Subject: Driverless sweeper for pavements and parks

Hello,

Our dealers sell to towns, campuses and yard operators who can't find staff for early sweeping rounds. We need a driverless, battery-powered vacuum sweeper that works among pedestrians and empties itself. We expect to build 100 a year.

It should clear a strip at least 700 mm wide at 4 km/h or more, and pick up dust, leaves, empty cans and half-litre bottles (66 x 215 mm). It must carry 60 kg of litter and at least 100 L, sweep for 6 hours on a charge, and damp its dust for 3 hours on a fill of water. It works outdoors in rain, but not in frost.

Site gates are 900 mm wide. Dealers deliver by van, so please stay within 2.0 m long, 1.25 m high and 500 kg empty, which is what their tail lifts take. It must turn a full circle within 4.5 m, climb 12% and cross dropped kerbs of 30 mm.

Our stations are fixed. The litter container's rim is 650 mm above the ground, with an opening 800 mm square. The charger gives 48 V and 80 A, and a full charge may take 4 hours.

People must be able to stop it from either side, and touching its front bumper must stop it too. Emergency stops should follow EN ISO 13850.

We are a small metal fabrication shop. Material and labour should stay under EUR 20,000 a machine, and all tooling under EUR 60,000. We have no skilled body finishers, so panels must not depend on hand fitting. Dealers' mechanics must reach the filter and the wearing parts with ordinary tools.

Regards,
Product manager

---

**1. What the round demands**

- Mass: the aim is 400 kg empty. My piece-by-piece estimate is nearer 424 kg, so with 40 kg of water and 60 kg of litter I design for 525 kg.
- Slope: 12% plus 2% rolling resistance needs 525 x 9.81 x 0.139 = 716 N.
- Kerb: with about 60% of the weight in front, a 30 mm edge asks 315 x 9.81 x 0.095 m = 294 N m of the front axle.
- Energy: 1.8 kW mean draw for 6 h is 10.8 kWh.
- Wet grit: 110 L can weigh 165 kg. That is above the payload, but the machine must still be able to empty it.

**2. Drive in front, steer behind**

Steered front drives would need a joint or a swivelling motor in each hub. Two driven wheels with castors would be simpler, but castors catch in gaps and kerbs. So the front gearmotors are bolted rigidly to 10 mm drive plates, and the free rear wheels steer.

- Traction: two motors of 107 N m on 165 mm wheels push with 1,297 N. Their peak of 540 N m together covers the kerb. At 80 rpm the speed is 5 km/h.
- Steering: the inner wheel turns about 38 degrees. With a 760 mm wheelbase the tail corner sweeps a radius of about 1.95 m.
- Steering torque: tyre scrub at a cautious 160 kg a wheel, friction 0.7 and a 35 mm effective radius is 39 N m a kingpin. Through the linkage that is about 65 N m, against 120 rated.
- Ground contact: the rear axle rocks 3 degrees each way, so all four wheels stay down over 35 mm of unevenness without springs.
- Hubs: the tyre's centre overhangs the outer bearing, which carries 1,570 N x 62.5 / 40 = 2.5 kN. Sideways scrub at friction 0.7 adds 1,100 N x 165 / 40 = 4.5 kN. The sum of 7.0 kN stays under a 6205's static rating of 7.8 kN. Wet grit brings about 173 kg to a front wheel and 7.6 kN, so weighed wheel loads must settle the bearing size.

**3. Keep litter out of the fan**

Blowing litter through the fan would save a filter chamber, but grit and cans would wreck the wheel. The fan therefore sits behind hopper and filter and handles only clean air.

- Two 360 mm brushes span 808 mm and leave an 88 mm gap in the middle, in front of the 280 mm mouth.
- The flow of 0.17 m3/s through an 87 mm bore gives 29 m/s.
- The bottle sets the duct's bend. At a 270 mm centreline radius its outer corners reach 311.6 mm, and the wall lies at 313.5.
- The mouth's front wall is a powered flap that opens about 110 mm for cans and bottles.
- The 3.1 m2 filter sees 0.17 / 3.1 = 0.055 m/s. A shaker cleans it with the fan off.
- Mouth and brushes hang on equal parallelograms that lift them 70 mm. Slotted actuator rods let them follow the road. A spring carries 48 N of each brush unit, which limits bristle drag.

**4. Tip over the tail**

A removable bin needs a person. A lifting mast would reach taller bins, but adds height and mass. A skip pivoted near the rear edge needs neither. After 113 degrees its lip is 756 mm high and 141 mm behind the tail, and its rear wall slopes at 52 degrees.

- Volume: the section of 0.339 m2 times 520 mm is 176 L. The filter tray leaves about 160 L. Sweeping stops at 110 L.
- Torque: at the start, 60 kg of litter and an estimated 40 kg hopper need about 495 N m; wet grit needs 1,030. Two 3,500 N actuators on a 178 mm lever give 1,247. One alone could not lift the grit.
- Posts: one actuator's thrust would bend a bare 40 x 40 x 2 post to 3,500 x 0.82 x 360 / 3,668 = 282 MPa, above the yield of S235. A diagonal stay takes it to the frame.
- Lid: the roof is glued to the hopper's lid, so one actuator opens both.

**5. Use the space under the slope**

The hopper's sloping rear wall leaves a wedge that a separate box would waste, making the machine longer. A rotomoulded HDPE tank fills it with 40 L. Two nozzles at 0.1 L/min use that in 3.3 h.

Sixteen 230 Ah lithium iron phosphate cells hang under the frame between the axles. Their 66 kg lies low, and they hold 16 x 3.2 x 230 = 11.8 kWh.

**6. Panels that need no body finisher**

Laminated glass fibre suits 100 a year, but needs skilled laying up and trimming. The cost aim and the labour limit settle it: 3 mm ABS, formed over simple tools and routed. Nose and cap are separate because together they are too deep for one draw.

ABS grows in the sun. Over the 607 mm from the fixed point to the front slide of a lower side panel, 40 K gives 2.2 mm; the sleeves allow 2.5 each way.

**7. Stop on touch, from either side**

A button on each shoulder, a 600 mm safety edge and two corner strips act on a two-channel relay. It drops the motor supply and the spring brakes, and only a key resets it. Near obstacles the robot slows to 0.25 m/s, from which I estimate a 25 mm stop; the edge has 30 mm of overtravel. The lidars sit on the shoulders and lean out by 41 degrees, so that they see the ground beside the machine.

**8. Processes for 100 a year**

- Frame and cage: sawn or bent S235 tube and laser-cut plate, welded and powder-coated. Crush sleeves keep through-bolts from collapsing the tubes.
- Hopper, mouth and duct: stainless 304, for wet grit. Sheet parts are cut flat, folded and welded; the duct is bent tube.
- Hubs, housings, shafts and pins: turned steel.
- Impeller, exhaust hood, lamp housings and hinge arms: printed PA12, since their shapes would each need a tool. The impeller is balanced afterwards.
- Hub caps: moulded, 400 a year from one small tool. Their barbs form through windows, so the mould needs no slides.
- Lidar plates: milled aluminium.
- Bought: motors, actuators, cells, wheels, brushes, filter, sensors, drivers and seals.

**9. Cables that move**

Battery leads are 35 mm2 behind a 150 A fuse. Cables run along the rails, with free loops at the rear axle, lifts and hopper. They enter the sealed electronics box through a plate of membrane seals.

**Order of assembly**

1. Weld and coat the frame; fit nose sensors and front drives.
2. Pin in the rear axle; fit air box, fan and duct.
3. Raise the closed battery from below.
4. Fit rear shell, tank, hose, mouth and brushes.
5. Fit and wire the electronics, then close their service lid.
6. Fit nose and lower panels, hopper, filter, lid and roof.
7. Add lidars, side panels and wheels; prove the stop circuit.

**Service**

- The filter lifts out under the open lid after four thumb screws.
- Upper side panels come off after M6 screws from below.
- The duct draws out of the bulkhead once its stay is unscrewed and its hose is off. The cage's hoops and rails bar its way sideways, so I count on cutting off the glued exhaust hood and lifting out hopper and air box to change it.
- Without power, a hexagon key winds lid and hopper once the side panels are off, and a keyed handle frees the brakes.

**Check against the brief**

The model below still lacks the changes called for in this list, and all hold up its release.

- Size: met; 1,797 x 808 x 1,095 mm over brush tips, arch lips and lidars, and 861 mm wide with the rear wheels at full lock, within the 900 mm gates.
- Mass under 500 kg: met on the 424 kg estimate; to be weighed.
- Strip: to be tested. The brushes span 808 mm, but they lean 3 degrees forward, so their bristles must bend by 2.7 mm to sweep 700 mm.
- Speed: met; 5 km/h.
- Cans and bottles: the bottle fits a truly round bend with 1.9 mm to spare, but bending flattens the tube. The bender must state by how much, and the radius must grow if that is more. Pick-up to be tested.
- Litter: met; 60 kg and 110 L.
- Six hours: to be tested. At the estimated draw new cells have 8% in hand, and ageing will use that up. To last six hours at 80% of capacity, the cells must hold 10.8 / 0.8 = 13.5 kWh when new, or 264 Ah, and more if the measured draw is higher; their room under the frame has to be worked out, and they add about 10 kg and 0.4 h of charging.
- Charge in 4 h: 230 / 80 = 2.9 h plus balancing; to be tested. Sixteen cells need about 56 V to fill, so the buyer must say whether the 48 V charger reaches it; if not, the machine needs a step-up converter.
- Dust damping: met; 3.3 h.
- Circle of 4.5 m: met; about 3.9 m. The tail swings wider than the nose, so it needs room beside walls. The computer must limit the steering while anyone stands within that swing, which isn't in the model yet; whether the lidars see back to the tail, or side sensors are needed, has to be tested.
- Slope and kerb: torque met, with mouth and brushes raised at the kerb. Grip to be tested, since the kerb needs a friction of about 0.7 at the front tyres. Wet stone may give less; the front wheels must then grow.
- Container: height met; the lip clears the rim by 106 mm. It reaches past it only if the rim's inner edge is within 140 mm of the tail, which the buyer has yet to confirm. It can't reach a tall wheeled bin, and the open roof stands about 2 m high.
- Stop from either side: met, by the shoulder buttons.
- Stop on touch: partly missed. Edge and strips sense only a band about 255 mm above the ground, and the bristles reach 34 mm ahead of the edge, so a foot can touch the machine without stopping it. The corner strips lack the edge's overtravel, so contact force there needs a test. The bumper needs a sprung cover on switches, over its full height and both corners, that carries the ultrasonic sensors, stands ahead of the bristles and gives by more than the 25 mm stop. How low it may hang to catch a foot, yet pass a bottle, the nozzles' spray and a 12% slope, which rises 735 x 0.12 = 88 mm between front axle and cover, has to be tested; it adds about 30 mm of length.
- EN ISO 13850: to be assessed; the stop circuit's performance level, at least c, has to be worked out. On the grey panels the red buttons would lack a yellow background, so a 60 mm yellow disc lies under each 36 mm head.
- Rain: to be tested. The drive and steering motors are specified without sealing, and need it against spray.
- Machine cost and tooling: not costed; parts, labour and tools have to be priced before release.
- Panels without hand fitting: not shown; the tolerances of cage, blocks and formed panels have to be added up against the 3 mm seams.
- Access with ordinary tools: met for the filter, and for the brushes with the nose jacked up, since their screws are reached from underneath. Wheels come off by four M10 bolts; reaching the mouth's skirts and the hose clamps from below has to be tried. Missed in practice for the duct, which needs hopper and air box out. It must be split by clamped joints into lengths that pass between hoops and rails; where to cut has to be tried, and the joints must keep the full bore.
- Weak spot: the lid, estimated at 17 kg, needs about 85 N m and its actuator gives 103. A few kilograms on the roof could stall it. It needs a stronger actuator, with its fork and the lid's necks checked for the force.

design.py (build123d, millimetres) builds the pieces and their assembly, and ends with product, the parts list, where each made piece names the folder of its shop programs. Its other words: bodies: what moves as one, the first standing still; joins: how the copies of a body hold; joints: a tree, each at 0 in the pose drawn; stops: copies that meet at the end of a range; loops: pins that close a linkage; rolls: how it runs on the floor; springs: their two ends; cables: drawn only; order: each copy with the way it comes from, and how far; show: about six seconds of the product at work; along: threaded on before the wire is fixed; slings: cloth or cord fast to two bodies; yearly: how many are made in a year; spec: the ratings, loads, sizes and flows of such a product; drives: what moves each axis; tools: tool points with their payload. Part 1 of 6:

FILE: design.py
"""Driverless electric vacuum sweeper. x to its right, y forward, z up; the origin lies on the floor under the rear axle."""
import math
from collections import defaultdict
from contextlib import contextmanager
from functools import cache

from build123d import *


SIDES = (-1, 1)  # left, right

# ---- Wheels and axles
WHEELBASE = 760
AXLE_Z = 165
TYRE_W, TYRE_X = 100, 336  # width, and the middle of the tread
TREAD_GROOVES = 36

SKIN = 3
SEAM = 3
DRAFT = 3
HALF = 390  # half the width at the waist
SILL_Z, WAIST_Z, EAVES_Z, CREASE_Z, CAP_SEAM_Z, ROOF_Z, CAP_Z = 145, 458, 900, 929, 950, 1030, 1060
LEAN, TAIL_LEAN = 3, 1.7  # the sides lean in above and below the waist, the tail above it
TAIL_Y, TAIL_R = -332, 90
ROOF_CORNER_R = 72
SHOULDER_R, SHOULDER_Z = 420, 686  # the arc of the roof's shoulders, and its centre's height
TAIL_SHOULDER, NOSE_SHOULDER = 0.82, 0.36  # how far the ends draw in, as a share of the sides
CAP_EDGE_R, CREASE_R, RAMP_TOP_R = 50, 14, 25
ROOF_SEAM_Y, NOSE_SEAM_Y = 668, 960
RAMP = ((845, ROOF_Z), (905, CAP_Z))  # the step up to the front cap
FACE_Y, FACE_FOOT, BUMPER_Y, BUMPER_TOP, BUMPER_R = 1316, 440, 1386, 355, 55
NOSE_BANDS = (  # z, front, corner radius
    ((125, BUMPER_Y, BUMPER_R), (BUMPER_TOP, BUMPER_Y, BUMPER_R)),
    ((BUMPER_TOP, BUMPER_Y, BUMPER_R), (FACE_FOOT, FACE_Y, 75)),
    ((FACE_FOOT, FACE_Y, 75), (WAIST_Z, FACE_Y, 75)),
    ((WAIST_Z, FACE_Y, 75), (740, FACE_Y, 75)),
    ((740, FACE_Y, 75), (803, 1312, 75), (866, 1298, 75), (CREASE_Z, 1275, 75)))
CAP_CORNER_R = 40
NOSE_SEAM = ((NOSE_SEAM_Y, WAIST_Z), (1057, 384), (1076, SILL_Z))  # between nose and lower side panel
CHIN = (NOSE_SEAM[2], (1345, 152), (BUMPER_Y + 10, 226))  # the nose's lower edge rises over the brushes
TAIL_SEAM = ((-234, WAIST_Z), (-234, 415), (-128, 319))  # between lower side and lower rear panel
TAIL_BANDS = (  # z, rear, corner radius
    ((125, -324, 122), (254, -324, 110)),
    ((254, -324, 110), (269, -320, 108), (286, -318, 106), (305, -320, 104)),
    ((305, -320, 104), (WAIST_Z, TAIL_Y, TAIL_R)))
FLARE_END = ((125, 392, -316, 150), (WAIST_Z, 412, -316, 140))  # the rear lips run out round these corners
APRON = ((-278, SILL_Z), (-324, 252))  # the facet under the bumper lip
APRON_RECESS = (670, 600, 94, 42, 7)  # width below and above, height, corner, depth
APRON_POCKET, APRON_PITCH, APRON_R = (165, 120, 54, 18, 14), 215, 7
DOOR_SEAMS = (((620, WAIST_Z), (752, EAVES_Z)), ((137, WAIST_Z), (-165, EAVES_Z)))  # sloping edges of the middle panels
TRAY_DEPTH, TRAY_EDGE_R, TRAY_CORNER_R = 12, 5, 9
ARCHES = (((929, SILL_Z), (917, 358), (606, 358), (536, SILL_Z)), ((173, SILL_Z), (162, 357), (-158, 357), (-224, SILL_Z)))
ARCH_R = (90, 125)
ARCH_HOLE, ARCH_HOLE_X = 8, 384  # in the return of each rear arch, at its front corner
LIP_X, LIP_W, FLARE_W, RETURN_X = 404, 20, 50, 370
SIDE_HATCH, SIDE_HATCH_AT = (150, 130, 10), (856, 815)  # width, height, corner; y, z
REAR_HATCH, REAR_HATCH_Z = (275, 138, 12), 550
HATCH_EDGE_R = 2
DOCK, DOCK_Z = (187, 114, 8), 365
INSERT_HALF, INSERT_R = 247, 58
MAIN_INSERT_Y, FRONT_INSERT_Y = (-218, 653), (683, 882)
SLOT_W, SLOT_PITCH, SLOT_ANGLE, SLOT_MARGIN, INSERT_BEND_R = 12, 24, 40, 11, 6
LAMP_L, LAMP_W, LAMP_H, LAMP_Z, LENS_T, LENS_R = 370, 38, 15, 680, 8, 4
LAMP_SCREWS, LAMP_BLEND = 300, 4
LIDAR_Y, LIDAR_TILT, LIDAR_D, LIDAR_H = 1100, 41, 86, 73
LIDAR_HOLES, LIDAR_PLATE_T, LIDAR_LUG_D, LIDAR_RISE = 84, 8, 22, 3
STOP_Y, STOP_TILT, STOP_HOLE = 806, 44.5, 22.3
STOP_DISC = (60, 27, 0.5)  # the yellow background of a stop button: diameter, hole, thickness
CAMERA_Z, CAMERA_BASE, LENS_HOLE = 690, 120, 24
HEADLAMP_X, HEADLAMP_Z = 215, 560
SONAR_X, SONAR_Z, SONAR_L = (-250, -80, 80, 250), 320, 22  # in the bumper
EDGE, EDGE_Z, EDGE_HOLE = (600, 35, 45), 255, 8  # the safety edge across the bumper
EDGE_SCREW_X, EDGE_LEAD_X, EDGE_RAIL = (-230, -75, 75, 230), (-120, 120), (12, 2, 6)  # its rail's depth, wall and lips
CORNER_SWITCH, CORNER_START_X = (20, 5), 286  # height and thickness of the strips behind the bumper's corners

# ---- Wheel units, along their axis from the outer face of the plate that carries them
PLATE_X, PLATE_T = 266, 10
TYRE_AT = TYRE_X - PLATE_X
RIM_R, BEAD, RIM_T = 76.2, 41, 3  # 6 inch rim
CAP_D, TRIM_W, TRIM_T = 178, 12, 2
TRIM_LOBE, TRIM_VALLEY = (81, 28, 21), (35, 14)  # tip, half width and corner; corner between two lobes and its radius
SHAFT_D, BEARING_D, BEARING_W, BEARING_GAP = 25, 52, 15, 25  # 6205
SPIGOT_D, SPIGOT_L, HOUSING_PCD = 60, 6, 92
HUB_START, HUB_FACE, HUB_END, WHEEL_PCD, PILOT_D = 55, 92, 103, 100, 50  # wheel: 4 x M10 on 100, centre bore 50
BEARING_PRESS, HUB_PLAY, END_WASHER_T = 0.01, 0.02, 4
HUB_KEY, DRIVE_KEY = (82, 36), (-60, 50)  # middle and length of the DIN 6885 8 x 7 keys
GEARBOX_W = 100
GUSSET_W, GUSSET_LOW = 130, AXLE_Z - 20  # the webs that brace each drive plate to the frame

# ---- Frame and cage
TUBE, CAGE, TUBE_WALL, TUBE_R = 40, 25, 2, 3
SLEEVE_D, SLEEVE_WALL, SLEEVE_PLAY = {6: 10, 8: 12, 10: 14}, 1.5, 0.2  # crush sleeves in the tubes, by the screw that passes
SLIDING_WASHER_T = 3
FRAME_Z, RAIL_X, RAIL_Y = 420, 343, (-280, 1263)
DECK_Z, BELLY_Z = FRAME_Z + TUBE / 2, FRAME_Z - TUBE / 2
TAIL_BAR_Y, TANK_BAR_Y, AXLE_BAR_Y, BATTERY_BAR_Y, FAN_BAR_Y, DRIVE_BAR_Y, BRUSH_BAR_Y, FRONT_BAR_Y = -260, -150, 76, (250, 530), 645, 875, 1032, 1243
BLOCK, SILL_BLOCK, TALL_BLOCK = 25, 22, 55  # stand-offs between tubes and skin
BLOCK_THREAD, ACCESS_D = 17, 12  # a screw's head passes a cage tube's near wall and clamps the far one
CAGE_DEPTH = SKIN + BLOCK + CAGE / 2
HOOP_Y, HOOP_TOP, HOOP_R = (745, 1017, 1170), ROOF_Z - SKIN - BLOCK, 100
SIDE_POST_Y, LOW_RAIL_Z, MID_RAIL_Z, TOP_RAIL_Z, BRACE_ANGLE = -200, 495, 700, 825, 16
SILL_FIX_Y, SILL_SLIDE_Y, SILL_POST_Z = 355, (-200, 962), 200
LOW_FIX_Y, LOW_PEG_Y, TOP_PEG_Y, SHORT_PEG_Y, HOOP_PEG_Z = 40, 680, (-70, 690), 930, 740
LOCK_Y, LOCK_Z, LOCK_TONGUE = (200, 560, 938), (BELLY_Z - 3, 466), (25, 12)  # the side panels' screws, beside the tyres; their sleeves' ends; width and height
POST_FIX_Z, NOSE_FIX_Z, FACE_FIX_Z, TAIL_FIX = (540, 810), (530, 730), (500, 720), (-40, 14)
ROOF_FIX_X, CAP_FIX_X, TIE_X, TIE_FIX_Y = 205, 120, 160, 938
NOSE_POST_X, NOSE_POST_Z, TAIL_POST_X, TAIL_POST_L = 140, (BELLY_Z, 770), 130, 256
BUMPER_BAR, BUMPER_END_Y, BUMPER_GAP, BUMPER_GUSSET_X = (50, 10), 1290, 6, 282  # the steel beam, and the pad between it and the skin
TOW_EYE, TOW_HOLE = (1340, 195), 25
LIDAR_BRACKET_DEPTH = 29
PEG_SEAT, PEG_NECK, PEG_LIP, PEG_HEAD, PEG_BARB = 12, 7, 2, 5, 0.8  # the grommets in which the side panels and the nose's face are pegged
NOZZLE_X, NOZZLE_Z, NOZZLE_TILT, NOZZLE_T = 305, 255, 30, 6
GUARD_X, GUARD_Z, GUARD_T = (224, 360), 160, 3  # the wall that closes a rear arch ahead of its tyre

# ---- Rear axle and steering
KINGPIN_X, FORK, BOSS_L, BEAM_H = 226, 92, 88.5, 60
BUSH_SEAT, LEAD_IN = 23, 0.8
ROCK_Z, ROCK, ROCK_STOP_X = 215, 3, 130
STEER_Y, STEER_CRANK, STEER_ARM, STEER = 160, (25, 80), (-10, 100), 42
ARM_Z = AXLE_Z - FORK / 2  # top of the steering arms and of the centre plate
BALL_W, ROD_END_L, ROD_END_THREAD, TIE_ROD_L = 14, 43, 20, 140

# ---- Face and hub that the steering, brush and fan motors share
MOTOR_PILOT, MOTOR_PCD, MOTOR_PLATE_T, MOTOR_SHAFT = 50, 75, 5, 20
HUB_GAP, HUB_REACH, HUB_PCD, HUB_PILOT = 8, 44, 58, 36  # from the motor's face to the hub and to its flange

LINK_L, LINK_PITCH, LINK_W, LINK_T, LINK_R = 150, 90, 60, 4, 14
LINK_REST, LINK_UP, LINK_DOWN = -24, 4, -33
LIFT_Z, LIFT_FORK, CARRIER_DEPTH = 236, 62.5, 42
LIFT_FLOAT = 30  # at work the rods are right out, and each tool follows the road, free to sink 20 and to rise 45; drawn in, they limit the depth
# A spring takes 48 of the 70 N that a brush and its carrier weigh, so the bristles drag with 2.6 N m at most; its eye bolt sets 8 N more or less
RELIEF_LOW, RELIEF_TOP, RELIEF_HOLE, RELIEF_D, RELIEF_WIRE, RELIEF_FREE = (1232, 186), (FRONT_BAR_Y, 370), 6, 15, 1.6, 100
EYE_BOLT = (14, 7, 90)  # across and through the eye, and the length
BRUSH_AT, BRUSH_TILT, BRUSH_R, BRUSH_TOP_R, BRUSH_H, BRUSH_DISC = (224, 1285), 3, 180, 90, 115, 12
MOUTH_Y, MOUTH_L, MOUTH_HALF, MOUTH_TOP, MOUTH_T, MOUTH_ARM_X = 950, 148, 140, 124, 2, 82
FRONT_GAP, SIDE_GAP, REAR_GAP, MOUTH_RAMP = 12, 5, 3, (44, 24)  # to the road; length and height of the side walls' ramps
THROAT_D, THROAT_WALL, SPIGOT_H = 90, 1.5, 36  # 87 clear
FUNNEL_D, FUNNEL_H = 140, 100  # under it a bottle of 66 x 215 stands up into the throat
ROLLER_D, ROLLER_W, ROLLER_Y = 100, 20, 25
SKIRT_Z, SKIRT_T, SKIRT_SCREWS = 54, 4, (-110, 0, 110)
FLAP_AXIS, FLAP_EYE, FLAP_FOOT, FLAP_X, FLAP_OPEN = (MOUTH_Y + 68, MOUTH_TOP + 18), (MOUTH_Y + 88, MOUTH_TOP), (MOUTH_Y + 88, MOUTH_TOP + 161), 56, 75
MINI_ACTUATOR = dict(eye=19, slot=0, rod=14, tube=22, motor=22, gear=20, can=45)
SMALL_ACTUATOR = dict(eye=20, slot=0, rod=20, tube=33, motor=38, gear=30, can=58)
LARGE_ACTUATOR = dict(eye=28, slot=10, rod=25, tube=38, motor=42, gear=45, can=92)
CRANK_SOCKET = (6, 8)  # across flats and deep: a hexagon key winds lid and hopper when the power is off
FLAP_CLOSED, LIFT_CLOSED, LID_CLOSED, TIP_CLOSED = 123, 165, 208, 577  # eye to eye, drawn in

# ---- Hopper and lid
HOPPER = ((-240, 990), (55, 452), (470, 452), (537, 660), (543, 833), (616, 990))  # inside: about 160 L to the brim, beside the filter
HOPPER_HALF, HOPPER_T, HOPPER_LIP = 260, 2, 12
# The pivot lies under the rear shell's edge, so that the lip is over it at 20 degrees and ends 140 behind the tail; the rear wall then slopes 52 degrees
TIP_X, TIP_AXIS, TIP_EYE, TIP_FOOT, TIP = 290, (-285, 800), (-54, 856), (424, 522), 113
POST_X, POST_TOP, STAY_ANGLE, LUG_T, PIVOT_PLAY = 292, TIP_AXIS[1] - TUBE / 2, 58, 6, 2.5
INLET_AT, PORT_X, PORT_AT = 90, (143, 246), (45, 150)  # down the front wall from its top
COLLAR_D, COLLAR_L, SPOUT_REACH = 120, 9, 4  # the duct's spout reaches into the hopper's collar, so that the grit never meets the seal
TRAY_Y, TRAY_Z, SHELF_Y, SHELF_Z, TRAY_FLANGE, BAFFLE_HALF = (80, 475), 914, 540, 968, 20, 130
SCREEN_SLOT, SCREEN_PITCH, SCREEN_ROWS, SCREEN_WEB = 6, 9, 3, 8
FILTER, FILTER_Y, FILTER_RIM, PLEAT_PITCH, PLEAT_RECESS = (464, 380, 50), 276, 12, 4.5, 5
FILTER_POST_D, FILTER_POSTS, FILTER_FLANGE, FILTER_PLAY, FILTER_LUG_T = 12, (492, 320), 38, 0.5, 4
FILTER_GASKET_T, FILTER_SEAL = 6, 4  # as cut and as squeezed
SHAKER_BAR, SHAKER_SPAN, SHAKER_PAD = (60, 18), 334, (40, 300, 10)  # width and height inside; between its grommets; the pad that lies on the pleats
HOPPER_GLAND = (545, 922)
PAD_X, PAD, PAD_T = 150, 30, HOPPER[1][1] - HOPPER_T - DECK_Z
LID_AXIS, LID_X, LID_OPEN, NECK_R, NECK_T = (712, 1000), 170, 75, (58, 80), 8
LID_EYE, LID_FOOT = (658, 959), (FAN_BAR_Y, 745)
GASKET_W, GASKET_T, GASKET_WALL, GASKET_GAP = 12, 14, 2, 10  # a hollow D-profile, and the gap that it closes
LID_STOP, LID_STOP_L, SEAT_CORNER = 20, 40, 34

# ---- Fan and duct
# 0.17 m3/s at 4 kPa, which is 30 m/s under the mouth and in the duct, and 0.055 m/s through the filter
BULKHEAD_Y, BULKHEAD_TOP, BULKHEAD_HALF, BOX_TOP = 556, 10, 308, 905
CHAMBER_X, CHAMBER_Z = 253, (545, 955)
FAN_AT, SCROLL_X = (725, 620), (66, 138)
SCROLL, CHIMNEY_Y = (130, 142, 156), (825, 919)  # the scroll's top, rear and bottom from the fan's axis
IMPELLER_D, IMPELLER_W, EYE_D, FAN_COVER_PCD, CLAMP_RING_T = 240, 31, 120, 270, 2
EYE_GAP, EYE_NECK, RING_WALL, BELL_R = 1, 6, 2.5, 8  # the ring reaches 9 into the eye, and 0.02 m3/s leaks back: 1090 W at the shaft
EXHAUST_X, EXHAUST_TURN, EXHAUST_WALL = (42, 145), 140, 2.5
DUCT_R, DUCT_END_Z, DUCT_STAY_Z = 270, 460, 600
DUCT_FALL, SPOUT_L, DUCT_COLLAR_T = 8, 42, 3  # the duct falls into the hopper, so that long litter passes under the filter's tray

# ---- Battery and tank
CELL, CELL_ROWS, CELL_TERMINALS, BUSBAR_T = (54, 174, 207), 8, 123, 2  # 230 Ah
SEPARATOR_T, LINER_T, CELL_BUFFER, CELL_BUFFER_Y, BUFFER_SET = 1, 1.5, (40, 26.5, 20), 122, 24
BATTERY_SHELF_T, LEAD_NOTCH, GLAND_NOTCH = 5, (104, 90), (140, 14)  # from x and to y; to x and deep
BATTERY_Y, BATTERY_Z, BATTERY_HALF, BATTERY_L, BATTERY_T, BATTERY_BOLT_X = 416, 131.5, 223.5, 368, 3, 245
BATTERY_GASKET_T, BATTERY_SEAL, CELL_PAD_T = 2.5, 1.6, 6  # washers stop the lid at the seal's height
TANK_HALF, TANK_TOP, TANK_R, TANK_WALL, WATER_Z = 255, 875, 20, 5, 858  # 40 L up to the overflow
TANK_RIB_Z, TANK_RIB_R, TANK_RIB_DEPTH, TANK_RIB_ANGLE = (620, TIP_AXIS[1]), 20, 12, 35  # the tipping pins go in along the upper groove
PORT_D, PORT_H, PORT_L, PORT_THREAD, OVERFLOW_D = 22, 6, 14, 12, 40  # the tank's bosses, M16 x 1.5 and M32 x 1.5
LEVEL_L, FLOAT = 410, (28, 28)  # the float goes in through an M32 boss
STRAP_X, STRAP_W, STRAP_T, STRAP_PLAY = 115, 25, 2, 3
TANK_PAD, TANK_PAD_Z = (2 * (STRAP_X - STRAP_PLAY) - STRAP_W, 60, 14), 495  # between the straps, which hold the tank sideways by it
TANK_PAD_H, TANK_PAD_R, TANK_PAD_ROOT = 14, 6, 3

# ---- Electronics
DECK_AT, DECK_SIZE, DECK_T, DECK_FIX_Z = 680, (640, 420), 6, (580, 878)
COVER_H, COVER_FLANGE, COVER_GASKET_T, COVER_SEAL = 100, 16, 4, 2.7
UNIT_PLATE_T = 4  # steel plates that are tapped M4
BOARD, BOARD_HOLES, BOARD_R, BOARD_T, STANDOFF_H = (100, 120), (90, 110), 3, 1.6, 10
BOARD_PLUGS = (("Safety relay", "Computer", "Drivers", "Battery", "Front radar", "Rear radar", "Ultrasonic", "Vacuum sensor", "Level sensor", "Charging socket"),
               ("12 V", "Pump", "Valve", "Left lamp", "Right lamp", "Left headlamp", "Right headlamp"))  # down the left edge, and down the right
PLUG_X, PLUG_TOP, PLUG_PITCH = (-41, 34), 42, (9.5, 14)
ENTRY_SIZE, ENTRY_SLOT, ENTRY_PITCH, ENTRY_HOLES, ENTRY_ROW = (570, 80, 6), (524, 48, 6), 26, 20, 16
ENTRY_T, ENTRY_GASKET_T, ENTRY_SEAL, ENTRY_SCREW_PITCH = 5, 3, 2, 90
WINDOW, WINDOW_LAND, RIVET_NUT_D = (530, 310, 20), 20, 6  # the cover's opening, through which the cables are connected
WINDOW_PITCH, WINDOW_SCREWS = 70, (8, 4)  # along a long and a short side of its lid
HINGE_AXIS, HINGE_R, HINGE_W, HATCH_OPEN = (-14, -11), (19, 27), 50, 100
SIDE_LATCH_RISE = 42  # over the isolator's handle
BAY_DEPTH, BEZEL_W, BAY_WINDOW_T = 9, 9, 2.5  # the window is one wavelength thick at 77 GHz
REAR_RADAR, RADAR_GAP = (80, 66, 14), 2


# ---- Sketch and place helpers
PX, NX, PY, NY, UP, DOWN = (1, 0, 0), (-1, 0, 0), (0, 1, 0), (0, -1, 0), (0, 0, 1), (0, 0, -1)


def sin(angle):
    return math.sin(math.radians(angle))


def cos(angle):
    return math.cos(math.radians(angle))


def tan(angle):
    return math.tan(math.radians(angle))


def along(line, z):
    """The first coordinate of a line through two points, where its second is z."""
    (a, za), (b, zb) = line
    return a + (b - a) * (z - za) / (zb - za)


def slope_of(line):
    (a, b), (c, d) = line
    return math.degrees(math.atan2(d - b, c - a))


def shifted(points, by, closed=True):
    """A polygon or polyline with each side moved to its left; by is one distance or one a side."""
    pts = [Vector(*p) for p in points]
    sides = list(zip(pts, pts[1:] + pts[:1] if closed else pts[1:]))
    by = by if isinstance(by, (list, tuple)) else [by] * len(sides)
    normals = [Vector(a.Y - b.Y, b.X - a.X).normalized() for a, b in sides]
    out = []
    for k, p in enumerate(pts):
        i, j = (k - 1, k) if closed else (max(k - 1, 0), min(k, len(sides) - 1))
        m, n = normals[i], normals[j]
        det = m.X * n.Y - m.Y * n.X
        move = n * by[j] if abs(det) < 1e-9 else Vector(by[i] * n.Y - by[j] * m.Y, by[j] * m.X - by[i] * n.X) / det
        out.append((p.X + move.X, p.Y + move.Y))
    return out


def path(points, radii=0, closed=True):
    """Lines through the points, with each corner rounded by its radius."""
    pts = [Vector(*p) for p in points]
    radii = radii if isinstance(radii, (list, tuple)) else [radii] * len(pts)
    corners = []
    for k, (p, r) in enumerate(zip(pts, radii)):
        if r <= 0 or not closed and k in (0, len(pts) - 1):
            corners.append((p,))
            continue
        u, v = (pts[k - 1] - p).normalized(), (pts[(k + 1) % len(pts)] - p).normalized()
        half = u.get_angle(v) / 2
        corners.append((p + u * (r / tan(half)), p + (u + v).normalized() * (r / sin(half) - r), p + v * (r / tan(half))))
    edges = []
    for k, corner in enumerate(corners):
        if len(corner) == 3:
            edges.append(Edge.make_three_point_arc(*corner))
        after = corners[(k + 1) % len(corners)][0]
        if (closed or k < len(corners) - 1) and (after - corner[-1]).length > 1e-4:
            edges.append(Edge.make_line(corner[-1], after))
    return Wire(edges)


def shape(points, radii=0):
    """A face that looks up, from its corners and their radii."""
    face = Face(path(points, radii))
    return face if face.normal_at().Z > 0 else -face


def box_points(x0, x1, y0, y1):
    return [(x0, y0), (x1, y0), (x1, y1), (x0, y1)]


def slab(face, plane, start, end):
    """A sketch on a plane, drawn out between two offsets."""
    return Solid.extrude(plane.offset(start) * face, plane.z_dir * (end - start))


def block(x0, x1, y0, y1, z0, z1):
    return Solid.make_box(x1 - x0, y1 - y0, z1 - z0, Plane(origin=(x0, y0, z0)))


def facing(point, way, x=None):
    """A place whose z points that way."""
    return Location(Plane(origin=point, z_dir=way, x_dir=x or (PX if abs(Vector(way).normalized().X) < 0.5 else PY)))


def drill(d, points, way, start, end):
    """Holes of diameter d through the points, between two distances along a direction; inside a BuildPart."""
    way = Vector(way).normalized()
    for p in points:
        add(Solid.make_cylinder(d / 2, end - start, Plane(origin=Vector(p) + way * start, z_dir=way)), mode=Mode.SUBTRACT)


def grid(width, height, z=0):
    return [(i * width / 2, j * height / 2, z) for i in SIDES for j in SIDES]


def ring(d, count, start=45, z=0):
    return [(d / 2 * cos(start + k * 360 / count), d / 2 * sin(start + k * 360 / count), z) for k in range(count)]


def mirrored(part):
    with BuildPart() as other:
        add(part.mirror(Plane.YZ))
    return other.part


def lying(point, way, up=UP):
    """A place whose x points that way."""
    return Location(Plane(origin=point, x_dir=way, z_dir=up))


def across(x):
    """The place of a plate that is drawn in the side view, from x to the right."""
    return Location(Plane.YZ.offset(x))


def polar(r, angle, centre=(0, 0)):
    return centre[0] + r * cos(angle), centre[1] + r * sin(angle)


def less(point, origin):
    return point[0] - origin[0], point[1] - origin[1]


def swung(point, centre, angle):
    return polar(math.dist(point, centre), slope_of((centre, point)) + angle, centre)


def rectangle(x0, x1, y0, y1, radii=0):
    return shape(box_points(x0, x1, y0, y1), radii)


def opening(size, grow=0):
    width, height, corner = size
    return shape(box_points(-width / 2 - grow, width / 2 + grow, -height / 2 - grow, height / 2 + grow), corner + grow)


def belt(*circles):
    """The outline round circles (x, y, r) that are listed counter-clockwise."""
    pairs = list(zip(circles, circles[1:] + circles[:1]))
    normals = [slope_of((a[:2], b[:2])) - math.degrees(math.acos((a[2] - b[2]) / math.dist(a[:2], b[:2]))) for a, b in pairs]
    edges = []
    for k, (a, b) in enumerate(pairs):
        turn = (normals[k] - normals[k - 1]) % 360
        edges += [Edge.make_three_point_arc(*[polar(a[2], normals[k - 1] + t * turn, a) for t in (0, 0.5, 1)])] if a[2] else []
        edges.append(Edge.make_line(polar(a[2], normals[k], a), polar(b[2], normals[k], b)))
    return Face(Wire(edges))


def sector(inside, outside, start, end):
    arcs = [[polar(r, a) for a in (start, (start + end) / 2, end)] for r in (inside, outside)]
    return Face(Wire([Edge.make_three_point_arc(*arcs[1]), Edge.make_line(arcs[1][2], arcs[0][2]), Edge.make_three_point_arc(*arcs[0][::-1]), Edge.make_line(arcs[0][0], arcs[1][0])]))


def folded(points, thickness, radius):
    """The section of a bent sheet: one face follows the points, the metal lies to their left."""
    radii = radius if isinstance(radius, list) else [radius] * (len(points) - 2)
    left = [(slope_of((b, c)) - slope_of((a, b))) % 360 < 180 for a, b, c in zip(points, points[1:], points[2:])]
    near, far = ([0] + [r + thickness * (turn == outside) for r, turn in zip(radii, left)] + [0] for outside in (True, False))
    return shape(list(points) + shifted(points, thickness, closed=False)[::-1], near + far[::-1])


def plate(outline, thickness, *holes):
    """A flat piece on z = 0; holes are (diameter, points) or faces."""
    with BuildPart() as flat:
        with BuildSketch():
            add(outline)
            for hole in holes:
                if isinstance(hole, tuple):
                    with Locations(*[p[:2] for p in hole[1]]):
                        Circle(hole[0] / 2, mode=Mode.SUBTRACT)
                else:
                    add(hole, mode=Mode.SUBTRACT)
        extrude(amount=thickness, dir=UP)
    return flat.part


def disc(d):
    return Face(Wire.make_circle(d / 2))


def tube_face(width, height, wall=TUBE_WALL):
    return Face(opening((width, height, TUBE_R)).outer_wire(), [opening((width, height, TUBE_R), -wall).outer_wire()])


def wall_fixing(points, way):
    """Screw holes in the wall of a cage tube that lies that way from points on its middle, with access holes opposite; inside a BuildPart."""
    drill(6.6, points, way, 0, CAGE)
    drill(ACCESS_D, points, way, -CAGE, 0)


def tube(size, length, level=(), upright=(), d=6.6, seats=(), on_top=(), beneath=()):
    """A square tube along x, with holes through it along y and along z, grommet seats in its top, and fixings."""
    with BuildPart() as bar:
        add(slab(tube_face(size, size), Plane.YZ, 0, length))
        drill(d, [(x, 0, 0) for x in level], PY, -size, size)
        drill(d, [(x, 0, 0) for x in upright], UP, -size, size)
        drill(PEG_SEAT, [(x, 0, 0) for x in seats], UP, 0, size)
        wall_fixing([(x, 0, 0) for x in on_top], UP)
        wall_fixing([(x, 0, 0) for x in beneath], DOWN)
    return bar.part


def mitred(length, start, end):
    """A cage tube along x, with its ends cut at these angles."""
    with BuildPart() as bar:
        add(slab(tube_face(CAGE, CAGE), Plane.YZ, -CAGE, length + CAGE))
        add(slab(shape([(x + k * CAGE * tan(cut), k * CAGE) for x, cut, k in ((0, start, -1), (length, end, -1), (length, end, 1), (0, start, 1))]), Plane.XY, -CAGE, CAGE), mode=Mode.INTERSECT)
    return bar.part


def bevelled(profile):
    """A profile with its chamfers drawn in; a corner with one is (r, z, chamfer)."""
    out = []
    for k, (r, z, *size) in enumerate(profile):
        here = Vector(r, z)
        ends = [here + (Vector(*p[:2]) - here).normalized() * size[0] for p in (profile[k - 1], profile[(k + 1) % len(profile)])] if size else [here]
        out += [(round(p.X, 4), round(p.Y, 4)) for p in ends]
    return out


def turned(profile, radii=0):
    with BuildPart() as round_part:
        with BuildSketch(Plane.XZ):
            add(shape(bevelled(profile), radii))
        revolve(axis=Axis.Z)
    return round_part.part


def sleeve(bore, outside, z0, z1):
    return turned(box_points(bore / 2, outside / 2, z0, z1))


def rod(d, z0, z1, at=(0, 0)):
    return Solid.make_cylinder(d / 2, z1 - z0, Plane(origin=(*at, z0)))


TAP_DRILL = {3: 2.5, 4: 3.3, 5: 4.2, 6: 5, 8: 6.8, 10: 8.5}


def blind_thread(d, depth):
    """A tapped hole going down from z = 0, with its drill's run-out and point."""
    core, end = TAP_DRILL[d] / 2, -depth - 0.6 * d
    return [(d / 2, 0), (d / 2, -depth), (core, -depth), (core, end), (0, end - core * tan(31))]


def female(d, points, way, depth):
    """Tapped holes of a bought unit, as product lists them."""
    return [{"male": False, "d": d, "pitch": PITCH[d], "from": list(p), "to": [a + depth * b for a, b in zip(p, way)]} for p in points]


PITCH = {3: 0.5, 4: 0.7, 5: 0.8, 6: 1, 8: 1.25, 10: 1.5, 16: 1.5, 20: 1.5, 22: 1.5, 32: 1.5}

# ---- The list of pieces: each function below enters its piece under its own name
PIECES = {}
STEEL, STAINLESS, BRIGHT = "mild steel S235", "stainless steel 304", "free-cutting steel 11SMnPb30"
FRAME, ZINC, BODY, BLACK = "black paint", "zinc steel", "#74777a paint", "black plastic"


def entered(**entry):
    def enter(maker):
        folder = maker.__name__.removeprefix("make_")
        PIECES[folder.replace("_", " ").capitalize()] = entry if "bought" in entry else {"folder": folder, **entry}
        return cache(maker)

    return enter


def made(material, finish, **more):
    return entered(material=material, finish=finish, **more)


def bought(name, material=None, finish=None, grams=None, **more):
    return entered(bought=name, **({"material": material, "finish": finish, "grams": grams} if material else {}), **more)


# ---- Skin
def half_width(z):
    if z <= CREASE_Z:
        return HALF - tan(LEAN) * abs(z - WAIST_Z)
    return half_width(CREASE_Z) + math.sqrt(SHOULDER_R**2 - (z - SHOULDER_Z) ** 2) - math.sqrt(SHOULDER_R**2 - (CREASE_Z - SHOULDER_Z) ** 2)


def tail_y(z):
    return TAIL_Y + tan(TAIL_LEAN) * (z - WAIST_Z)


def side_plane(side, depth=0):
    """The leaning side, depth under the skin: x runs to the right as seen from outside, y up the slope from the waist."""
    return Plane(origin=(side * HALF, 0, WAIST_Z), x_dir=(0, side, 0), z_dir=(side * cos(LEAN), 0, sin(LEAN))).offset(-depth)


def up_side(z):
    return (z - WAIST_Z) / cos(LEAN)


def on_side(side, y, z, depth=0):
    return Location(side_plane(side, depth)) * Pos(side * y, up_side(z))


def on_shoulder(side, y, tilt):
    """The place on the shoulder whose normal leans out by tilt; its y points forward."""
    z = SHOULDER_Z + SHOULDER_R * cos(tilt)
    return Pos(side * half_width(z), y, z) * Rot(0, side * tilt, 0)


def on_corner(side, z, depth=0):
    """The middle of a rear corner: z points out, y up along the corner."""
    out = (side_plane(side).z_dir + TAIL_PLANE.z_dir).normalized()
    rise = Vector(-side * tan(LEAN), tan(TAIL_LEAN), 1).normalized()
    edge = Vector(side * half_width(z), tail_y(z), z)
    return facing(edge - out * (TAIL_R / out.dot(TAIL_PLANE.z_dir) - TAIL_R + depth), out, rise.cross(out))


TAIL_PLANE = Plane(origin=(0, TAIL_Y, WAIST_Z), x_dir=PX, z_dir=(0, -cos(TAIL_LEAN), sin(TAIL_LEAN)))
APRON_PLANE = Plane(origin=(0, *APRON[0]), x_dir=PX, z_dir=(0, -sin(slope_of(APRON)), cos(slope_of(APRON))))
TAIL_FACE = [(y, z) for z, y, _ in TAIL_BANDS[2]]
DOCK_LEAN = slope_of(TAIL_FACE) - 90
DOCK_PLANE = Plane(origin=(0, along(TAIL_FACE, DOCK_Z), DOCK_Z), x_dir=PX, z_dir=(0, -cos(DOCK_LEAN), -sin(DOCK_LEAN)))
SIDE_HATCH_PLACE = on_side(-1, *SIDE_HATCH_AT)
REAR_HATCH_PLACE = Location(TAIL_PLANE) * Pos(0, REAR_HATCH_Z - WAIST_Z)


def sill_place(side):
    """Tucks a lower side panel in about the waist line."""
    return Pos(side * HALF, 0, WAIST_Z) * Rot(0, side * LEAN, 0) * Pos(-side * HALF, 0, -WAIST_Z)


def blended(bands, reach=6):
    """Bands of rows with a short rounding put in at each crease."""
    out = [list(bands[0])]
    for band in bands[1:]:
        before, corner, after = out[-1][-2], band[0], band[1]
        ends = [[c + (v - c) * reach / math.dist(row[:2], corner[:2]) for c, v in zip(corner, row)] for row in (before, after)]
        turn = max(abs(slope_of(((before[k], before[0]), (corner[k], corner[0]))) - slope_of(((corner[k], corner[0]), (after[k], after[0])))) for k in (1, 2, 3))
        if turn > 20:
            out[-1][-1] = ends[0]
            out.append([[(1 - t) ** 2 * a + 2 * t * (1 - t) * c + t * t * b for a, c, b in zip(ends[0], corner, ends[1])] for t in (0, 1 / 3, 2 / 3, 1)])
        out.append([ends[1] if turn > 20 else corner, *band[1:]])
    return out


def hull(bands, wall, roofed=True, taper=0, at=0):
    """A solid through level sections (z, half width, rear, front, corner radius), smooth within a band, wall under the skin.
    Its sides widen forward by the angle taper, from the half width at y = at."""
    bands = blended(bands)
    rows = [bands[0][0]] + [row for band in bands for row in band[1:]]
    if wall:
        lines = []
        for column, out in ((1, 1), (2, -1), (3, 1)):
            line = [(out * row[column], row[0]) for row in rows]
            lines.append(shifted(line + [(line[-1][0] - 50, line[-1][1])] * roofed, wall, closed=False)[: len(rows)])
        inner = []
        for k, row in enumerate(rows):
            z = max((line[k][1] for line in lines), key=lambda level: abs(level - row[0]))
            values = []
            for line in lines:
                j = max(min(k - (z < line[k][1]), len(rows) - 2), 0)
                values.append(along(line[j : j + 2], z))
            inner.append((z, values[0], -values[1], values[2], row[4] - wall))
        rows = inner
    wires = [Pos(0, 0, z) * path([(side * (half + tan(taper) * (y - at)), y) for side, y in ((-1, rear), (1, rear), (1, front), (-1, front))], r) for z, half, rear, front, r in rows]
    with BuildPart() as body:
        first = 0
        for band in bands:
            add(Solid.make_loft(wires[first : first + len(band)], ruled=len(band) == 2))
            first += len(band) - 1
    return body.part


def shoulder_rows(top, edge_r):
    """Heights and half widths of the shoulder from the crease up, band by band."""
    tilt = math.degrees(math.acos((top - edge_r - SHOULDER_Z) / (SHOULDER_R - edge_r)))
    start = SHOULDER_Z + SHOULDER_R * cos(tilt)
    arc = [(z, half_width(z)) for z in (CREASE_Z + (start - CREASE_Z) * k / 4 for k in range(5))]
    edge = [(top - edge_r * (1 - cos(tilt * k)) * (k > 0.2), half_width(start) - edge_r * (sin(tilt) - sin(tilt * k))) for k in (1, 0.7, 0.4, 0.1)]
    return [arc, edge]


def roof_body(wall, top=ROOF_Z):
    crease = half_width(CREASE_Z)
    skirt = [(z, half_width(z), tail_y(CREASE_Z) - tan(DRAFT) * (CREASE_Z - z), NOSE_SEAM_Y + 100, TAIL_R) for z in (EAVES_Z - 10, CREASE_Z)]
    return hull([skirt] + [[(z, half, tail_y(CREASE_Z) + TAIL_SHOULDER * (crease - half), NOSE_SEAM_Y + 100, along(((TAIL_R, crease), (ROOF_CORNER_R, half_width(ROOF_Z))), half)) for z, half in band] for band in shoulder_rows(top, CAP_EDGE_R if top > ROOF_Z else CREASE_R)], wall)


def roof_section(y, top, edge_r, wall):
    """The roof across: skirt, crease, shoulder, edge and flat top; top is the height of the flat itself."""
    x0, crease_r = half_width(CREASE_Z) - math.sqrt(SHOULDER_R**2 - (CREASE_Z - SHOULDER_Z) ** 2), 20
    low = math.degrees(math.asin(((HALF - x0) * cos(LEAN) - (SHOULDER_Z - WAIST_Z) * sin(LEAN) - crease_r) / (SHOULDER_R - crease_r))) - LEAN
    high = math.degrees(math.acos((top + wall - edge_r - SHOULDER_Z) / (SHOULDER_R - edge_r)))
    arcs = [[(x0 + (SHOULDER_R - r) * sin(at) + (r - wall) * sin(t), SHOULDER_Z + (SHOULDER_R - r) * cos(at) + (r - wall) * cos(t)) for t in (a, (a + b) / 2, b)]
            for r, at, a, b in ((crease_r, low, 90 - LEAN, low), (SHOULDER_R, 0, low, high), (edge_r, high, high, 0))]
    foot = (half_width(EAVES_Z - 10) - wall / cos(LEAN), EAVES_Z - 10)
    right = [[foot, arcs[0][0]], *arcs]
    left = [[(-x, z) for x, z in run[::-1]] for run in right[::-1]]
    runs = [[Vector(x, y, z) for x, z in run] for run in (*right, [right[-1][-1], left[0][0]], *left, [left[-1][-1], foot])]
    return Wire([Edge.make_three_point_arc(*run) if len(run) == 3 else Edge.make_line(*run) for run in runs])


def step_body(wall):
    line = shifted([(ROOF_SEAM_Y - 30, ROOF_Z), *RAMP, (NOSE_SEAM_Y + 30, CAP_Z)], -wall, closed=False)
    ridge = path(line, [0, INSERT_BEND_R + SKIN + wall, RAMP_TOP_R - wall, 0], closed=False)
    with BuildPart() as body:
        for k, edge in enumerate(ridge.order_edges()):
            spots = [edge @ t for t in ((0, 1) if k in (0, 4) else (0, 1 / 3, 2 / 3, 1))]
            add(Solid.make_loft([roof_section(p.X, p.Y, along(((CREASE_R, ROOF_Z), (CAP_EDGE_R, CAP_Z)), p.Y + wall), wall) for p in spots], ruled=len(spots) == 2))
    return body.part


def nose_body(wall):
    crease, (_, front, corner) = half_width(CREASE_Z), NOSE_BANDS[-1][-1]
    bands = [[(z, half_width(z), NOSE_SEAM_Y - 200, y, r) for z, y, r in band] for band in NOSE_BANDS]
    for band in shoulder_rows(CAP_Z, CAP_EDGE_R):
        bands.append([(z, half, NOSE_SEAM_Y - 200, front - NOSE_SHOULDER * (crease - half), along(((corner, crease), (CAP_CORNER_R, half_width(CAP_Z))), half)) for z, half in band])
    return hull(bands, wall, True, -DRAFT, NOSE_SEAM_Y)


def arch_points(arch, grow=0):
    """An arch's corners, from its front foot over the top to its rear foot."""
    low = SILL_Z - 50
    return shifted([(along(arch[:2], low), low), *arch[1:3], (along(arch[2:], low), low)], -grow, closed=False)


def arch_face(arch, grow=0):
    return shape(arch_points(arch, grow), [0, ARCH_R[0] + grow, ARCH_R[1] + grow, 0])


def flare(arch, wall, returned=True):
    """The right-hand lip round an arch, with its hollow blend into the side."""
    edge, foot = LIP_W + FLARE_W, RETURN_X - (20 if returned else 80)
    inner = [(-tan(DRAFT) * (LIP_X - foot), foot), (0, LIP_X)] if returned else [(-15, foot), (-15, LIP_X)]
    corners = inner + [(LIP_W, LIP_X), (LIP_W + FLARE_W / 3, HALF + 4), (edge + 5, HALF - 0.5), (edge + 5 + HALF - foot, foot)]
    section = shape(shifted(corners, [-wall] * 5 + [0]), [0, TRAY_EDGE_R - wall, 6 - wall, 50 + wall, 0, 0])
    track = Plane.YZ * path(arch_points(arch), [0, *ARCH_R, 0], closed=False)
    return Solid.sweep(Plane(origin=track @ 0, x_dir=(track % 0).cross(Vector(PX)), z_dir=-(track % 0)) * section, track)


def sill_body(wall):
    with BuildPart() as body:
        add(block(RETURN_X - 20, HALF - wall, -400, 1100, SILL_Z - 20, WAIST_Z + 30))
        for arch in ARCHES:
            add(slab(arch_face(arch, LIP_W), Plane.YZ, 0, LIP_X), mode=Mode.SUBTRACT)
        for arch in ARCHES:
            add(flare(arch, wall))
    return body.part


def recess(size, wall, x=0):
    """A hollow in the apron, open downward, with sides at 45 degrees."""
    below, above, height, corner, depth = size
    foot = along(((above / 2, height), (below / 2, 0)), -40)
    outline = [(x - foot, -40), (x + foot, -40), (x + above / 2, height), (x - above / 2, height)]
    floor, mouth = wall * tan(22.5) - 7, wall * tan(22.5) + 5
    wires = [APRON_PLANE.offset(level - depth - wall) * path(shifted(outline, -grow), [0, 0, corner + grow, corner + grow]) for grow, level in ((floor, 0), (mouth, 12))]
    return Solid.make_loft(wires, ruled=True)


def apron_edges(edges, depth):
    """Those that lie so deep under the apron's face."""
    return [e for e in edges if (e @ 0.5).Z > SILL_Z - 10 and all(abs(APRON_PLANE.to_local_coords(e @ t).Z + depth) < 0.01 for t in (0, 0.5, 1))]


def tail_body(wall):
    seam = -180
    with BuildPart() as body:
        bands = [[(z, half_width(z), y, 0, r) for z, y, r in band] for band in TAIL_BANDS]
        add(hull(bands + [[bands[-1][-1], (WAIST_Z + 15, *bands[-1][-1][1:])]], wall, False, DRAFT, TAIL_SEAM[0][0]))
        lip = sill_place(1) * Pos(HALF, seam) * Rot(0, 0, -DRAFT / 2) * Pos(-HALF, -seam) * (flare(ARCHES[1], wall, False) + slab(arch_face(ARCHES[1], -5), Plane.YZ, RETURN_X - 80, LIP_X - wall))
        lip = lip & hull([[(z, half, y, 150, r) for z, half, y, r in FLARE_END]], wall, False, DRAFT, TAIL_SEAM[0][0]) & block(0, FAR, -FAR, -90, 0, FAR)
        add([lip, lip.mirror(Plane.YZ)])
        add(slab(shape(box_points(-450, 450, -100, 200)), APRON_PLANE, -wall, 100), mode=Mode.SUBTRACT)
        fillet(apron_edges(body.edges(), wall), APRON_R - wall)
        for size, top, xs in ((APRON_RECESS, 0, [0]), (APRON_POCKET, APRON_RECESS[4], [-APRON_PITCH, 0, APRON_PITCH])):
            add([recess(size, wall, x) for x in xs], mode=Mode.SUBTRACT)
            fillet(apron_edges(body.edges(Select.NEW), top + wall), APRON_R - wall)
            fillet(apron_edges(body.edges(), size[4] + wall), APRON_R + wall)
    return body.part


def tray_body(outline, wall, depth=TRAY_DEPTH + 5):
    """A drafted panel with rounded edges; its face lies on z = 0."""
    with BuildPart() as body:
        levels = [(z, SEAM / 2 + wall + tan(DRAFT) * (z + TRAY_DEPTH)) for z in (-depth, -wall)]
        add(Solid.make_loft([Pos(0, 0, z) * path(shifted(outline, inset), TRAY_CORNER_R - inset) for z, inset in levels], ruled=True))
        fillet(body.faces().sort_by(Axis.Z)[-1].edges(), TRAY_EDGE_R - wall)
    return body.part


def shell(body, *limits):
    """The skin of a body, trimmed to a box."""
    with BuildPart() as skin:
        add(body(0) & block(*limits))
        add(body(SKIN), mode=Mode.SUBTRACT)
    return skin.part


FAR = 2000
G = SEAM / 2
DOOR_FRONT, DOOR_REAR = ([(y, up_side(z)) for y, z in seam] for seam in DOOR_SEAMS)

MIDDLE_OUTLINE = [DOOR_REAR[0], *DOOR_FRONT, DOOR_REAR[1]]
FORWARD_OUTLINE = [DOOR_FRONT[0], (NOSE_SEAM_Y, 0), (NOSE_SEAM_Y, up_side(EAVES_Z)), DOOR_FRONT[1]]
MAIN_ROOF_BOX = (-FAR, FAR, -FAR, ROOF_SEAM_Y - 2, EAVES_Z + 2, FAR)
SHORT_ROOF_BOX = (-FAR, FAR, ROOF_SEAM_Y + 2, NOSE_SEAM_Y - G, EAVES_Z + 2, FAR)
CAP_BOX = (-FAR, FAR, NOSE_SEAM_Y + G, FAR, CAP_SEAM_Z + 0.5, FAR)
NOSE_BOX = (-FAR, FAR, NOSE_SEAM_Y + G, FAR, SILL_Z, CAP_SEAM_Z - 0.5)
SILL_BOX = (RETURN_X, FAR, TAIL_SEAM[0][0] + G, NOSE_SEAM[2][0] + G, SILL_Z, WAIST_Z - G)
TAIL_BOX = (-FAR, FAR, -FAR, TAIL_SEAM[2][0], SILL_Z, WAIST_Z - G)


def nose_waste(grow):
    """What lies behind the nose's lower seam, seen from the side."""
    high, low = WAIST_Z + 20, SILL_Z - 30
    y0, y1 = along(NOSE_SEAM[:2], high), along(NOSE_SEAM[1:], low)
    return shape(shifted([(y0, high), (y0, low), (y1, low), NOSE_SEAM[1]], [0, 0, -grow, -grow]), [0, 0, 0, 45 + grow])


def sill_front_waste():
    high, low = WAIST_Z + 60, SILL_Z - 60
    corners = [(along(NOSE_SEAM[:2], high), high), NOSE_SEAM[1], (along(NOSE_SEAM[1:], low), low), (FAR, low), (FAR, high)]
    return shape(shifted(corners, [-G, -G, 0, 0, 0]), [0, 45 - G, 0, 0, 0])


def tail_waste(grow):
    """What lies behind the lower side panel's rear seam, seen from the side."""
    (y0, z0), knee, (y1, z1) = TAIL_SEAM
    return shape(shifted([(y0, z0 + 60), (-FAR, z0 + 60), (-FAR, 0), (y1, 0), (y1, z1), knee], [0, 0, 0, 0, -grow, -grow]), [0, 0, 0, 0, 0, 20 - grow])


@made("ABS", BODY)
def make_main_roof():
    with BuildPart() as roof:
        add(shell(roof_body, *MAIN_ROOF_BOX))
    return roof.part


@made("ABS", BODY)
def make_short_roof():
    with BuildPart() as roof:
        add(shell(step_body, *SHORT_ROOF_BOX))
        with Locations(*[on_shoulder(side, STOP_Y, STOP_TILT) for side in SIDES]):
            Cylinder(STOP_HOLE / 2, 20, mode=Mode.SUBTRACT)
    return roof.part


CAP_HOLES = [(x, y, 15) for x, y, _ in grid(LIDAR_HOLES, LIDAR_HOLES)] + [(0, -110, 12)]  # spacers and cable, about a lidar's axis


@made("ABS", "black paint")
def make_front_cap():
    """A piece of its own, since nose and cap are too deep for one draw."""
    with BuildPart() as cap:
        add(shell(nose_body, *CAP_BOX))
        for x, y, d in CAP_HOLES:
            with Locations(*[on_shoulder(side, LIDAR_Y, LIDAR_TILT) * Pos(x, y) for side in SIDES]):
                Cylinder(d / 2, 44, mode=Mode.SUBTRACT)
    return cap.part


FACE_HOLES = {LENS_HOLE: [(side * x, FACE_Y, z) for side in SIDES for x, z in ((CAMERA_BASE / 2, CAMERA_Z), (HEADLAMP_X, HEADLAMP_Z))],
              STOP_HOLE: [(x, BUMPER_Y, SONAR_Z) for x in SONAR_X], EDGE_HOLE: [(x, BUMPER_Y, EDGE_Z) for x in EDGE_LEAD_X], 6.6: [(x, BUMPER_Y, EDGE_Z) for x in EDGE_SCREW_X]}


def chin_face():
    return shape([(CHIN[0][0], 0), (CHIN[2][0], 0), *CHIN[::-1]], [0, 0, 0, 30, 0])


@made("ABS", BODY)
def make_nose_shell():
    with BuildPart() as nose:
        add(shell(nose_body, *NOSE_BOX))
        add(slab(nose_waste(G), Plane.YZ, -FAR, FAR), mode=Mode.SUBTRACT)
        add(slab(chin_face(), Plane.YZ, -FAR, FAR), mode=Mode.SUBTRACT)
        for d, points in FACE_HOLES.items():
            drill(d, points, NY, -5, 10)
    return nose.part


def arch_hole():
    """Its mouth on the right side, and its direction."""
    corner = (Plane.YZ.offset(ARCH_HOLE_X) * path(arch_points(ARCHES[1]), [0, *ARCH_R, 0], closed=False)).order_edges()[1]
    way = (corner @ 0.3 - corner.arc_center).normalized()
    return corner @ 0.3 - way * 2, way


@made("ABS", BODY)
def make_lower_side_right():
    mouth, way = arch_hole()
    with BuildPart() as panel:
        add(shell(sill_body, *SILL_BOX))
        for waste in (sill_front_waste(), tail_waste(G)):
            add(slab(waste, Plane.YZ, 0, FAR), mode=Mode.SUBTRACT)
        drill(ARCH_HOLE, [mouth], way, 0, 8)
    return panel.part


@made("ABS", BODY)
def make_lower_side_left():
    return mirrored(make_lower_side_right())


def tail_keep():
    return (tail_waste(-G) - arch_face(ARCHES[1])).faces().sort_by(SortBy.AREA)[-1]


@made("ABS", BODY)
def make_lower_rear_panel():
    with BuildPart() as panel:
        add(shell(tail_body, *TAIL_BOX))
        add(slab(tail_keep(), Plane.YZ, -FAR, FAR), mode=Mode.INTERSECT)
        add(slab(opening(DOCK), Plane(origin=DOCK_PLANE.origin, x_dir=PX, z_dir=NY), -20, 20), mode=Mode.SUBTRACT)
    return panel.part


def tray(outline):
    return shell(lambda wall: tray_body(outline, wall), -FAR, FAR, -FAR, FAR, -TRAY_DEPTH, FAR)


@made("ABS", BODY)
def make_middle_panel_right():
    with BuildPart() as panel:
        add(tray(MIDDLE_OUTLINE))
    return panel.part


@made("ABS", BODY)
def make_middle_panel_left():
    return mirrored(make_middle_panel_right())


@made("ABS", BODY)
def make_forward_panel_right():
    with BuildPart() as panel:
        add(tray(FORWARD_OUTLINE))
    return panel.part


def side_hatch_face():
    return Pos(-SIDE_HATCH_AT[0], up_side(SIDE_HATCH_AT[1])) * opening(SIDE_HATCH, SEAM)


@made("ABS", BODY)
def make_forward_panel_left():
    with BuildPart() as panel:
        add(mirrored(make_forward_panel_right()))
        add(slab(side_hatch_face(), Plane.XY, -SKIN - 0.5, 1), mode=Mode.SUBTRACT)
    return panel.part


def upper_body(wall):
    low, high = WAIST_Z - 20, EAVES_Z + 20
    flank = [(HALF - tan(LEAN) * (z - WAIST_Z) - wall / cos(LEAN), z) for z in (low, high)]
    with BuildPart() as body:
        add(slab(shape(flank + [(-x, z) for x, z in flank[::-1]]), Plane.XZ, -300, 400))
        split(bisect_by=TAIL_PLANE.offset(-wall), keep=Keep.BOTTOM)
        fillet([e for e in body.edges() if e.center().Y < 0 and abs(e.tangent_at().Z) > 0.9], TAIL_R - wall)
    return body.part


@made("ABS", BODY)
def make_upper_rear_shell():
    with BuildPart() as rear:
        add(shell(upper_body, -FAR, FAR, -FAR, 250, WAIST_Z - 10, EAVES_Z + 10))
        side_view = shifted([(-FAR, WAIST_Z), *DOOR_SEAMS[1], (-FAR, EAVES_Z)], G)
        add(slab(shape(side_view, [0, 0, TRAY_CORNER_R + TRAY_EDGE_R, 0]), Plane.YZ, -FAR, FAR), mode=Mode.INTERSECT)
        add(slab(opening(REAR_HATCH, SEAM), Plane(REAR_HATCH_PLACE), -10, 10), mode=Mode.SUBTRACT)
        for y, d in ((-LAMP_SCREWS / 2, 3.2), (0, 8), (LAMP_SCREWS / 2, 3.2)):  # lamp screws and lead
            with Locations(*[on_corner(side, LAMP_Z) * Pos(0, y) for side in SIDES]):
                Cylinder(d / 2, 12, mode=Mode.SUBTRACT)
    return rear.part


def hatch(size):
    with BuildPart() as door:
        add(slab(opening(size), Plane.XY, -SKIN, 0))
        fillet(door.faces().sort_by(Axis.Z)[-1].edges(), HATCH_EDGE_R)
    return door.part


@made("aluminium 5052-H32", BODY)
def make_side_hatch():
    return hatch(SIDE_HATCH)


@made("aluminium 5052-H32", BODY)
def make_rear_hatch():
    return hatch(REAR_HATCH)


def grille(ys, radii):
    """A roof insert in the flat, with its diagonal slots."""
    outline = box_points(-INSERT_HALF, INSERT_HALF, *ys)
    field = shape(shifted(outline, SLOT_MARGIN), [max(r - SLOT_MARGIN, 0) for r in radii])
    slots = []
    for k in range(-20, 45):
        strip = Rot(0, 0, SLOT_ANGLE) * shape(box_points(-FAR, FAR, k * SLOT_PITCH, k * SLOT_PITCH + SLOT_W))
        cut = field & strip
        if cut and cut.area > 150:
            slots.append(cut.face().outer_wire())
    return Face(shape(outline, radii).outer_wire(), slots)


@made("ABS", "#2b2c2e paint")
def make_main_insert():
    with BuildPart() as insert:
        add(slab(grille(MAIN_INSERT_Y, [INSERT_R, INSERT_R, 6, 6]), Plane.XY, 0, SKIN))
    return insert.part


@made("ABS", "#2b2c2e paint")
def make_front_insert():
    """Bent up onto the step, with its slots running through the bend."""
    rise, radius = slope_of(RAMP), INSERT_BEND_R + SKIN
    start = RAMP[0][0] - radius * tan(rise / 2)
    flat = slab(grille(FRONT_INSERT_Y, [6, 6, 45, 45]), Plane.XY, 0, SKIN)
    level, hinge = Compound((flat & block(-FAR, FAR, 0, start, -1, 5)).solids()), Axis((0, start, radius), PX)
    with BuildPart() as insert:
        add(level)
        add([Solid.revolve(web, rise, hinge) for web in level.faces().filter_by(Plane.XZ).group_by(Axis.Y)[-1]])
        add([bit.rotate(hinge, rise) for bit in (flat & block(-FAR, FAR, start, FAR, -1, 5)).solids()])
    return insert.part


# ---- Standard parts
HEADS = {  # thread: head diameter or width across flats, height, socket
    "ISO4762": {3: (5.5, 3, 2.5), 4: (7, 4, 3), 5: (8.5, 5, 4), 6: (10, 6, 5), 8: (13, 8, 6)},
    "ISO7380": {6: (10.5, 3.3, 4)},
    "ISO4017": {8: (13, 5.3, 0), 10: (16, 6.4, 0)},
    "TAPPING": {2.9: (5.5, 2.4, 2)}}
SCREW_NAMES = {"ISO4762": "Cap screw", "ISO7380": "Button screw", "ISO4017": "Bolt", "TAPPING": "Tapping screw"}
NUTS = {4: (7, 3.2, 5), 6: (10, 5.2, 7), 8: (13, 6.8, 9.2), 10: (16, 8.4, 11.4)}


def hexagon(flats, z0, z1):
    return slab(shape([p[:2] for p in ring(flats / cos(30), 6, 0)]), Plane.XY, z0, z1)


@cache
def make_screw(standard, d, length):
    head, height, socket = HEADS[standard][d]
    with BuildPart() as screw:
        add(turned([(0, -length), (d / 2, -length, 0.1 * d), (d / 2, 0), (0, 0)]))
        if socket:
            add(turned([(0, 0), (head / 2, 0), (head / 2, height, height * (0.1 if standard == "ISO4762" else 0.6)), (0, height)]))
            add(hexagon(socket, height * 0.45, height), mode=Mode.SUBTRACT)
        else:
            add(hexagon(head, 0, height))
    return screw.part


def lock_nut(d):
    flats, height, total = NUTS[d]
    with BuildPart() as nut:
        add([hexagon(flats, 0, height), rod(0.9 * flats, height, total)])
        add(rod(d, 0, total), mode=Mode.SUBTRACT)
    return nut.part


@bought("ISO10511 M4")
def make_unit_lock_nut():
    return lock_nut(4)


@bought("ISO7040 M6")
def make_small_lock_nut():
    return lock_nut(6)


@bought("ISO7040 M8")
def make_lock_nut():
    return lock_nut(8)


@bought("ISO7040 M10")
def make_large_lock_nut():
    return lock_nut(10)


@bought("ISO4035 M10")
def make_jam_nut():
    with BuildPart() as nut:
        add(hexagon(16, 0, 5))
        add(rod(10, 0, 5), mode=Mode.SUBTRACT)
    return nut.part


@bought("ISO7089 M10")
def make_washer():
    return sleeve(10.5, 20, 0, 2)


@bought("ISO7089 M8")
def make_stop_washer():
    return sleeve(8.4, 16, 0, BATTERY_SEAL)


@bought("spring-steel cup washer M6, 22 x 3, with a PA6 sliding face", "steel", ZINC, 4)
def make_sliding_washer():
    # its dish is left out
    return sleeve(6.4, 22, 0, SLIDING_WASHER_T)


@bought("heavy washer DIN 6340 M10, 28 x 4, hardened, zinc steel", "steel", ZINC, 16)
def make_wheel_hub_washer():
    return sleeve(10.5, 28, 0, END_WASHER_T)


@bought("heavy washer DIN 6340 M8, 23 x 4, hardened, zinc steel", "steel", ZINC, 11)
def make_motor_hub_washer():
    return sleeve(8.4, 23, 0, END_WASHER_T)


@bought("DIN6799 8", flexible=True)
def make_retaining_clip():
    return plate(disc(16), 1, disc(8), shape([(0, -3.3), (2.3, -3.3), (9, -4), (9, 4), (2.3, 3.3), (0, 3.3)]))


@bought("shaft circlip DIN 471 20 x 1.2, groove 19 x 1.3", "spring steel", "blackened steel", 1.3, flexible=True)
def make_circlip():
    return plate(Pos(0, 0.5) * disc(23.2) + sector(9.5, 13.4, 235, 305), 1.2, disc(19), rectangle(-1.8, 1.8, -15, 0), (2, [polar(11.4, 270 + side * 22) for side in SIDES]))


def flanged_bush(bore, outside, length, flange, thickness):
    return turned([(bore / 2, thickness - length), (outside / 2, thickness - length, 0.5), (outside / 2, 0), (flange / 2, 0), (flange / 2, thickness), (bore / 2, thickness, 0.3)])


@bought("flanged plain bush 10 x 12 x 7, flange 18, plastic", "filled PA6", "dark grey plastic", 0.5)
def make_small_bush():
    return flanged_bush(10, 12, 7, 18, 1)
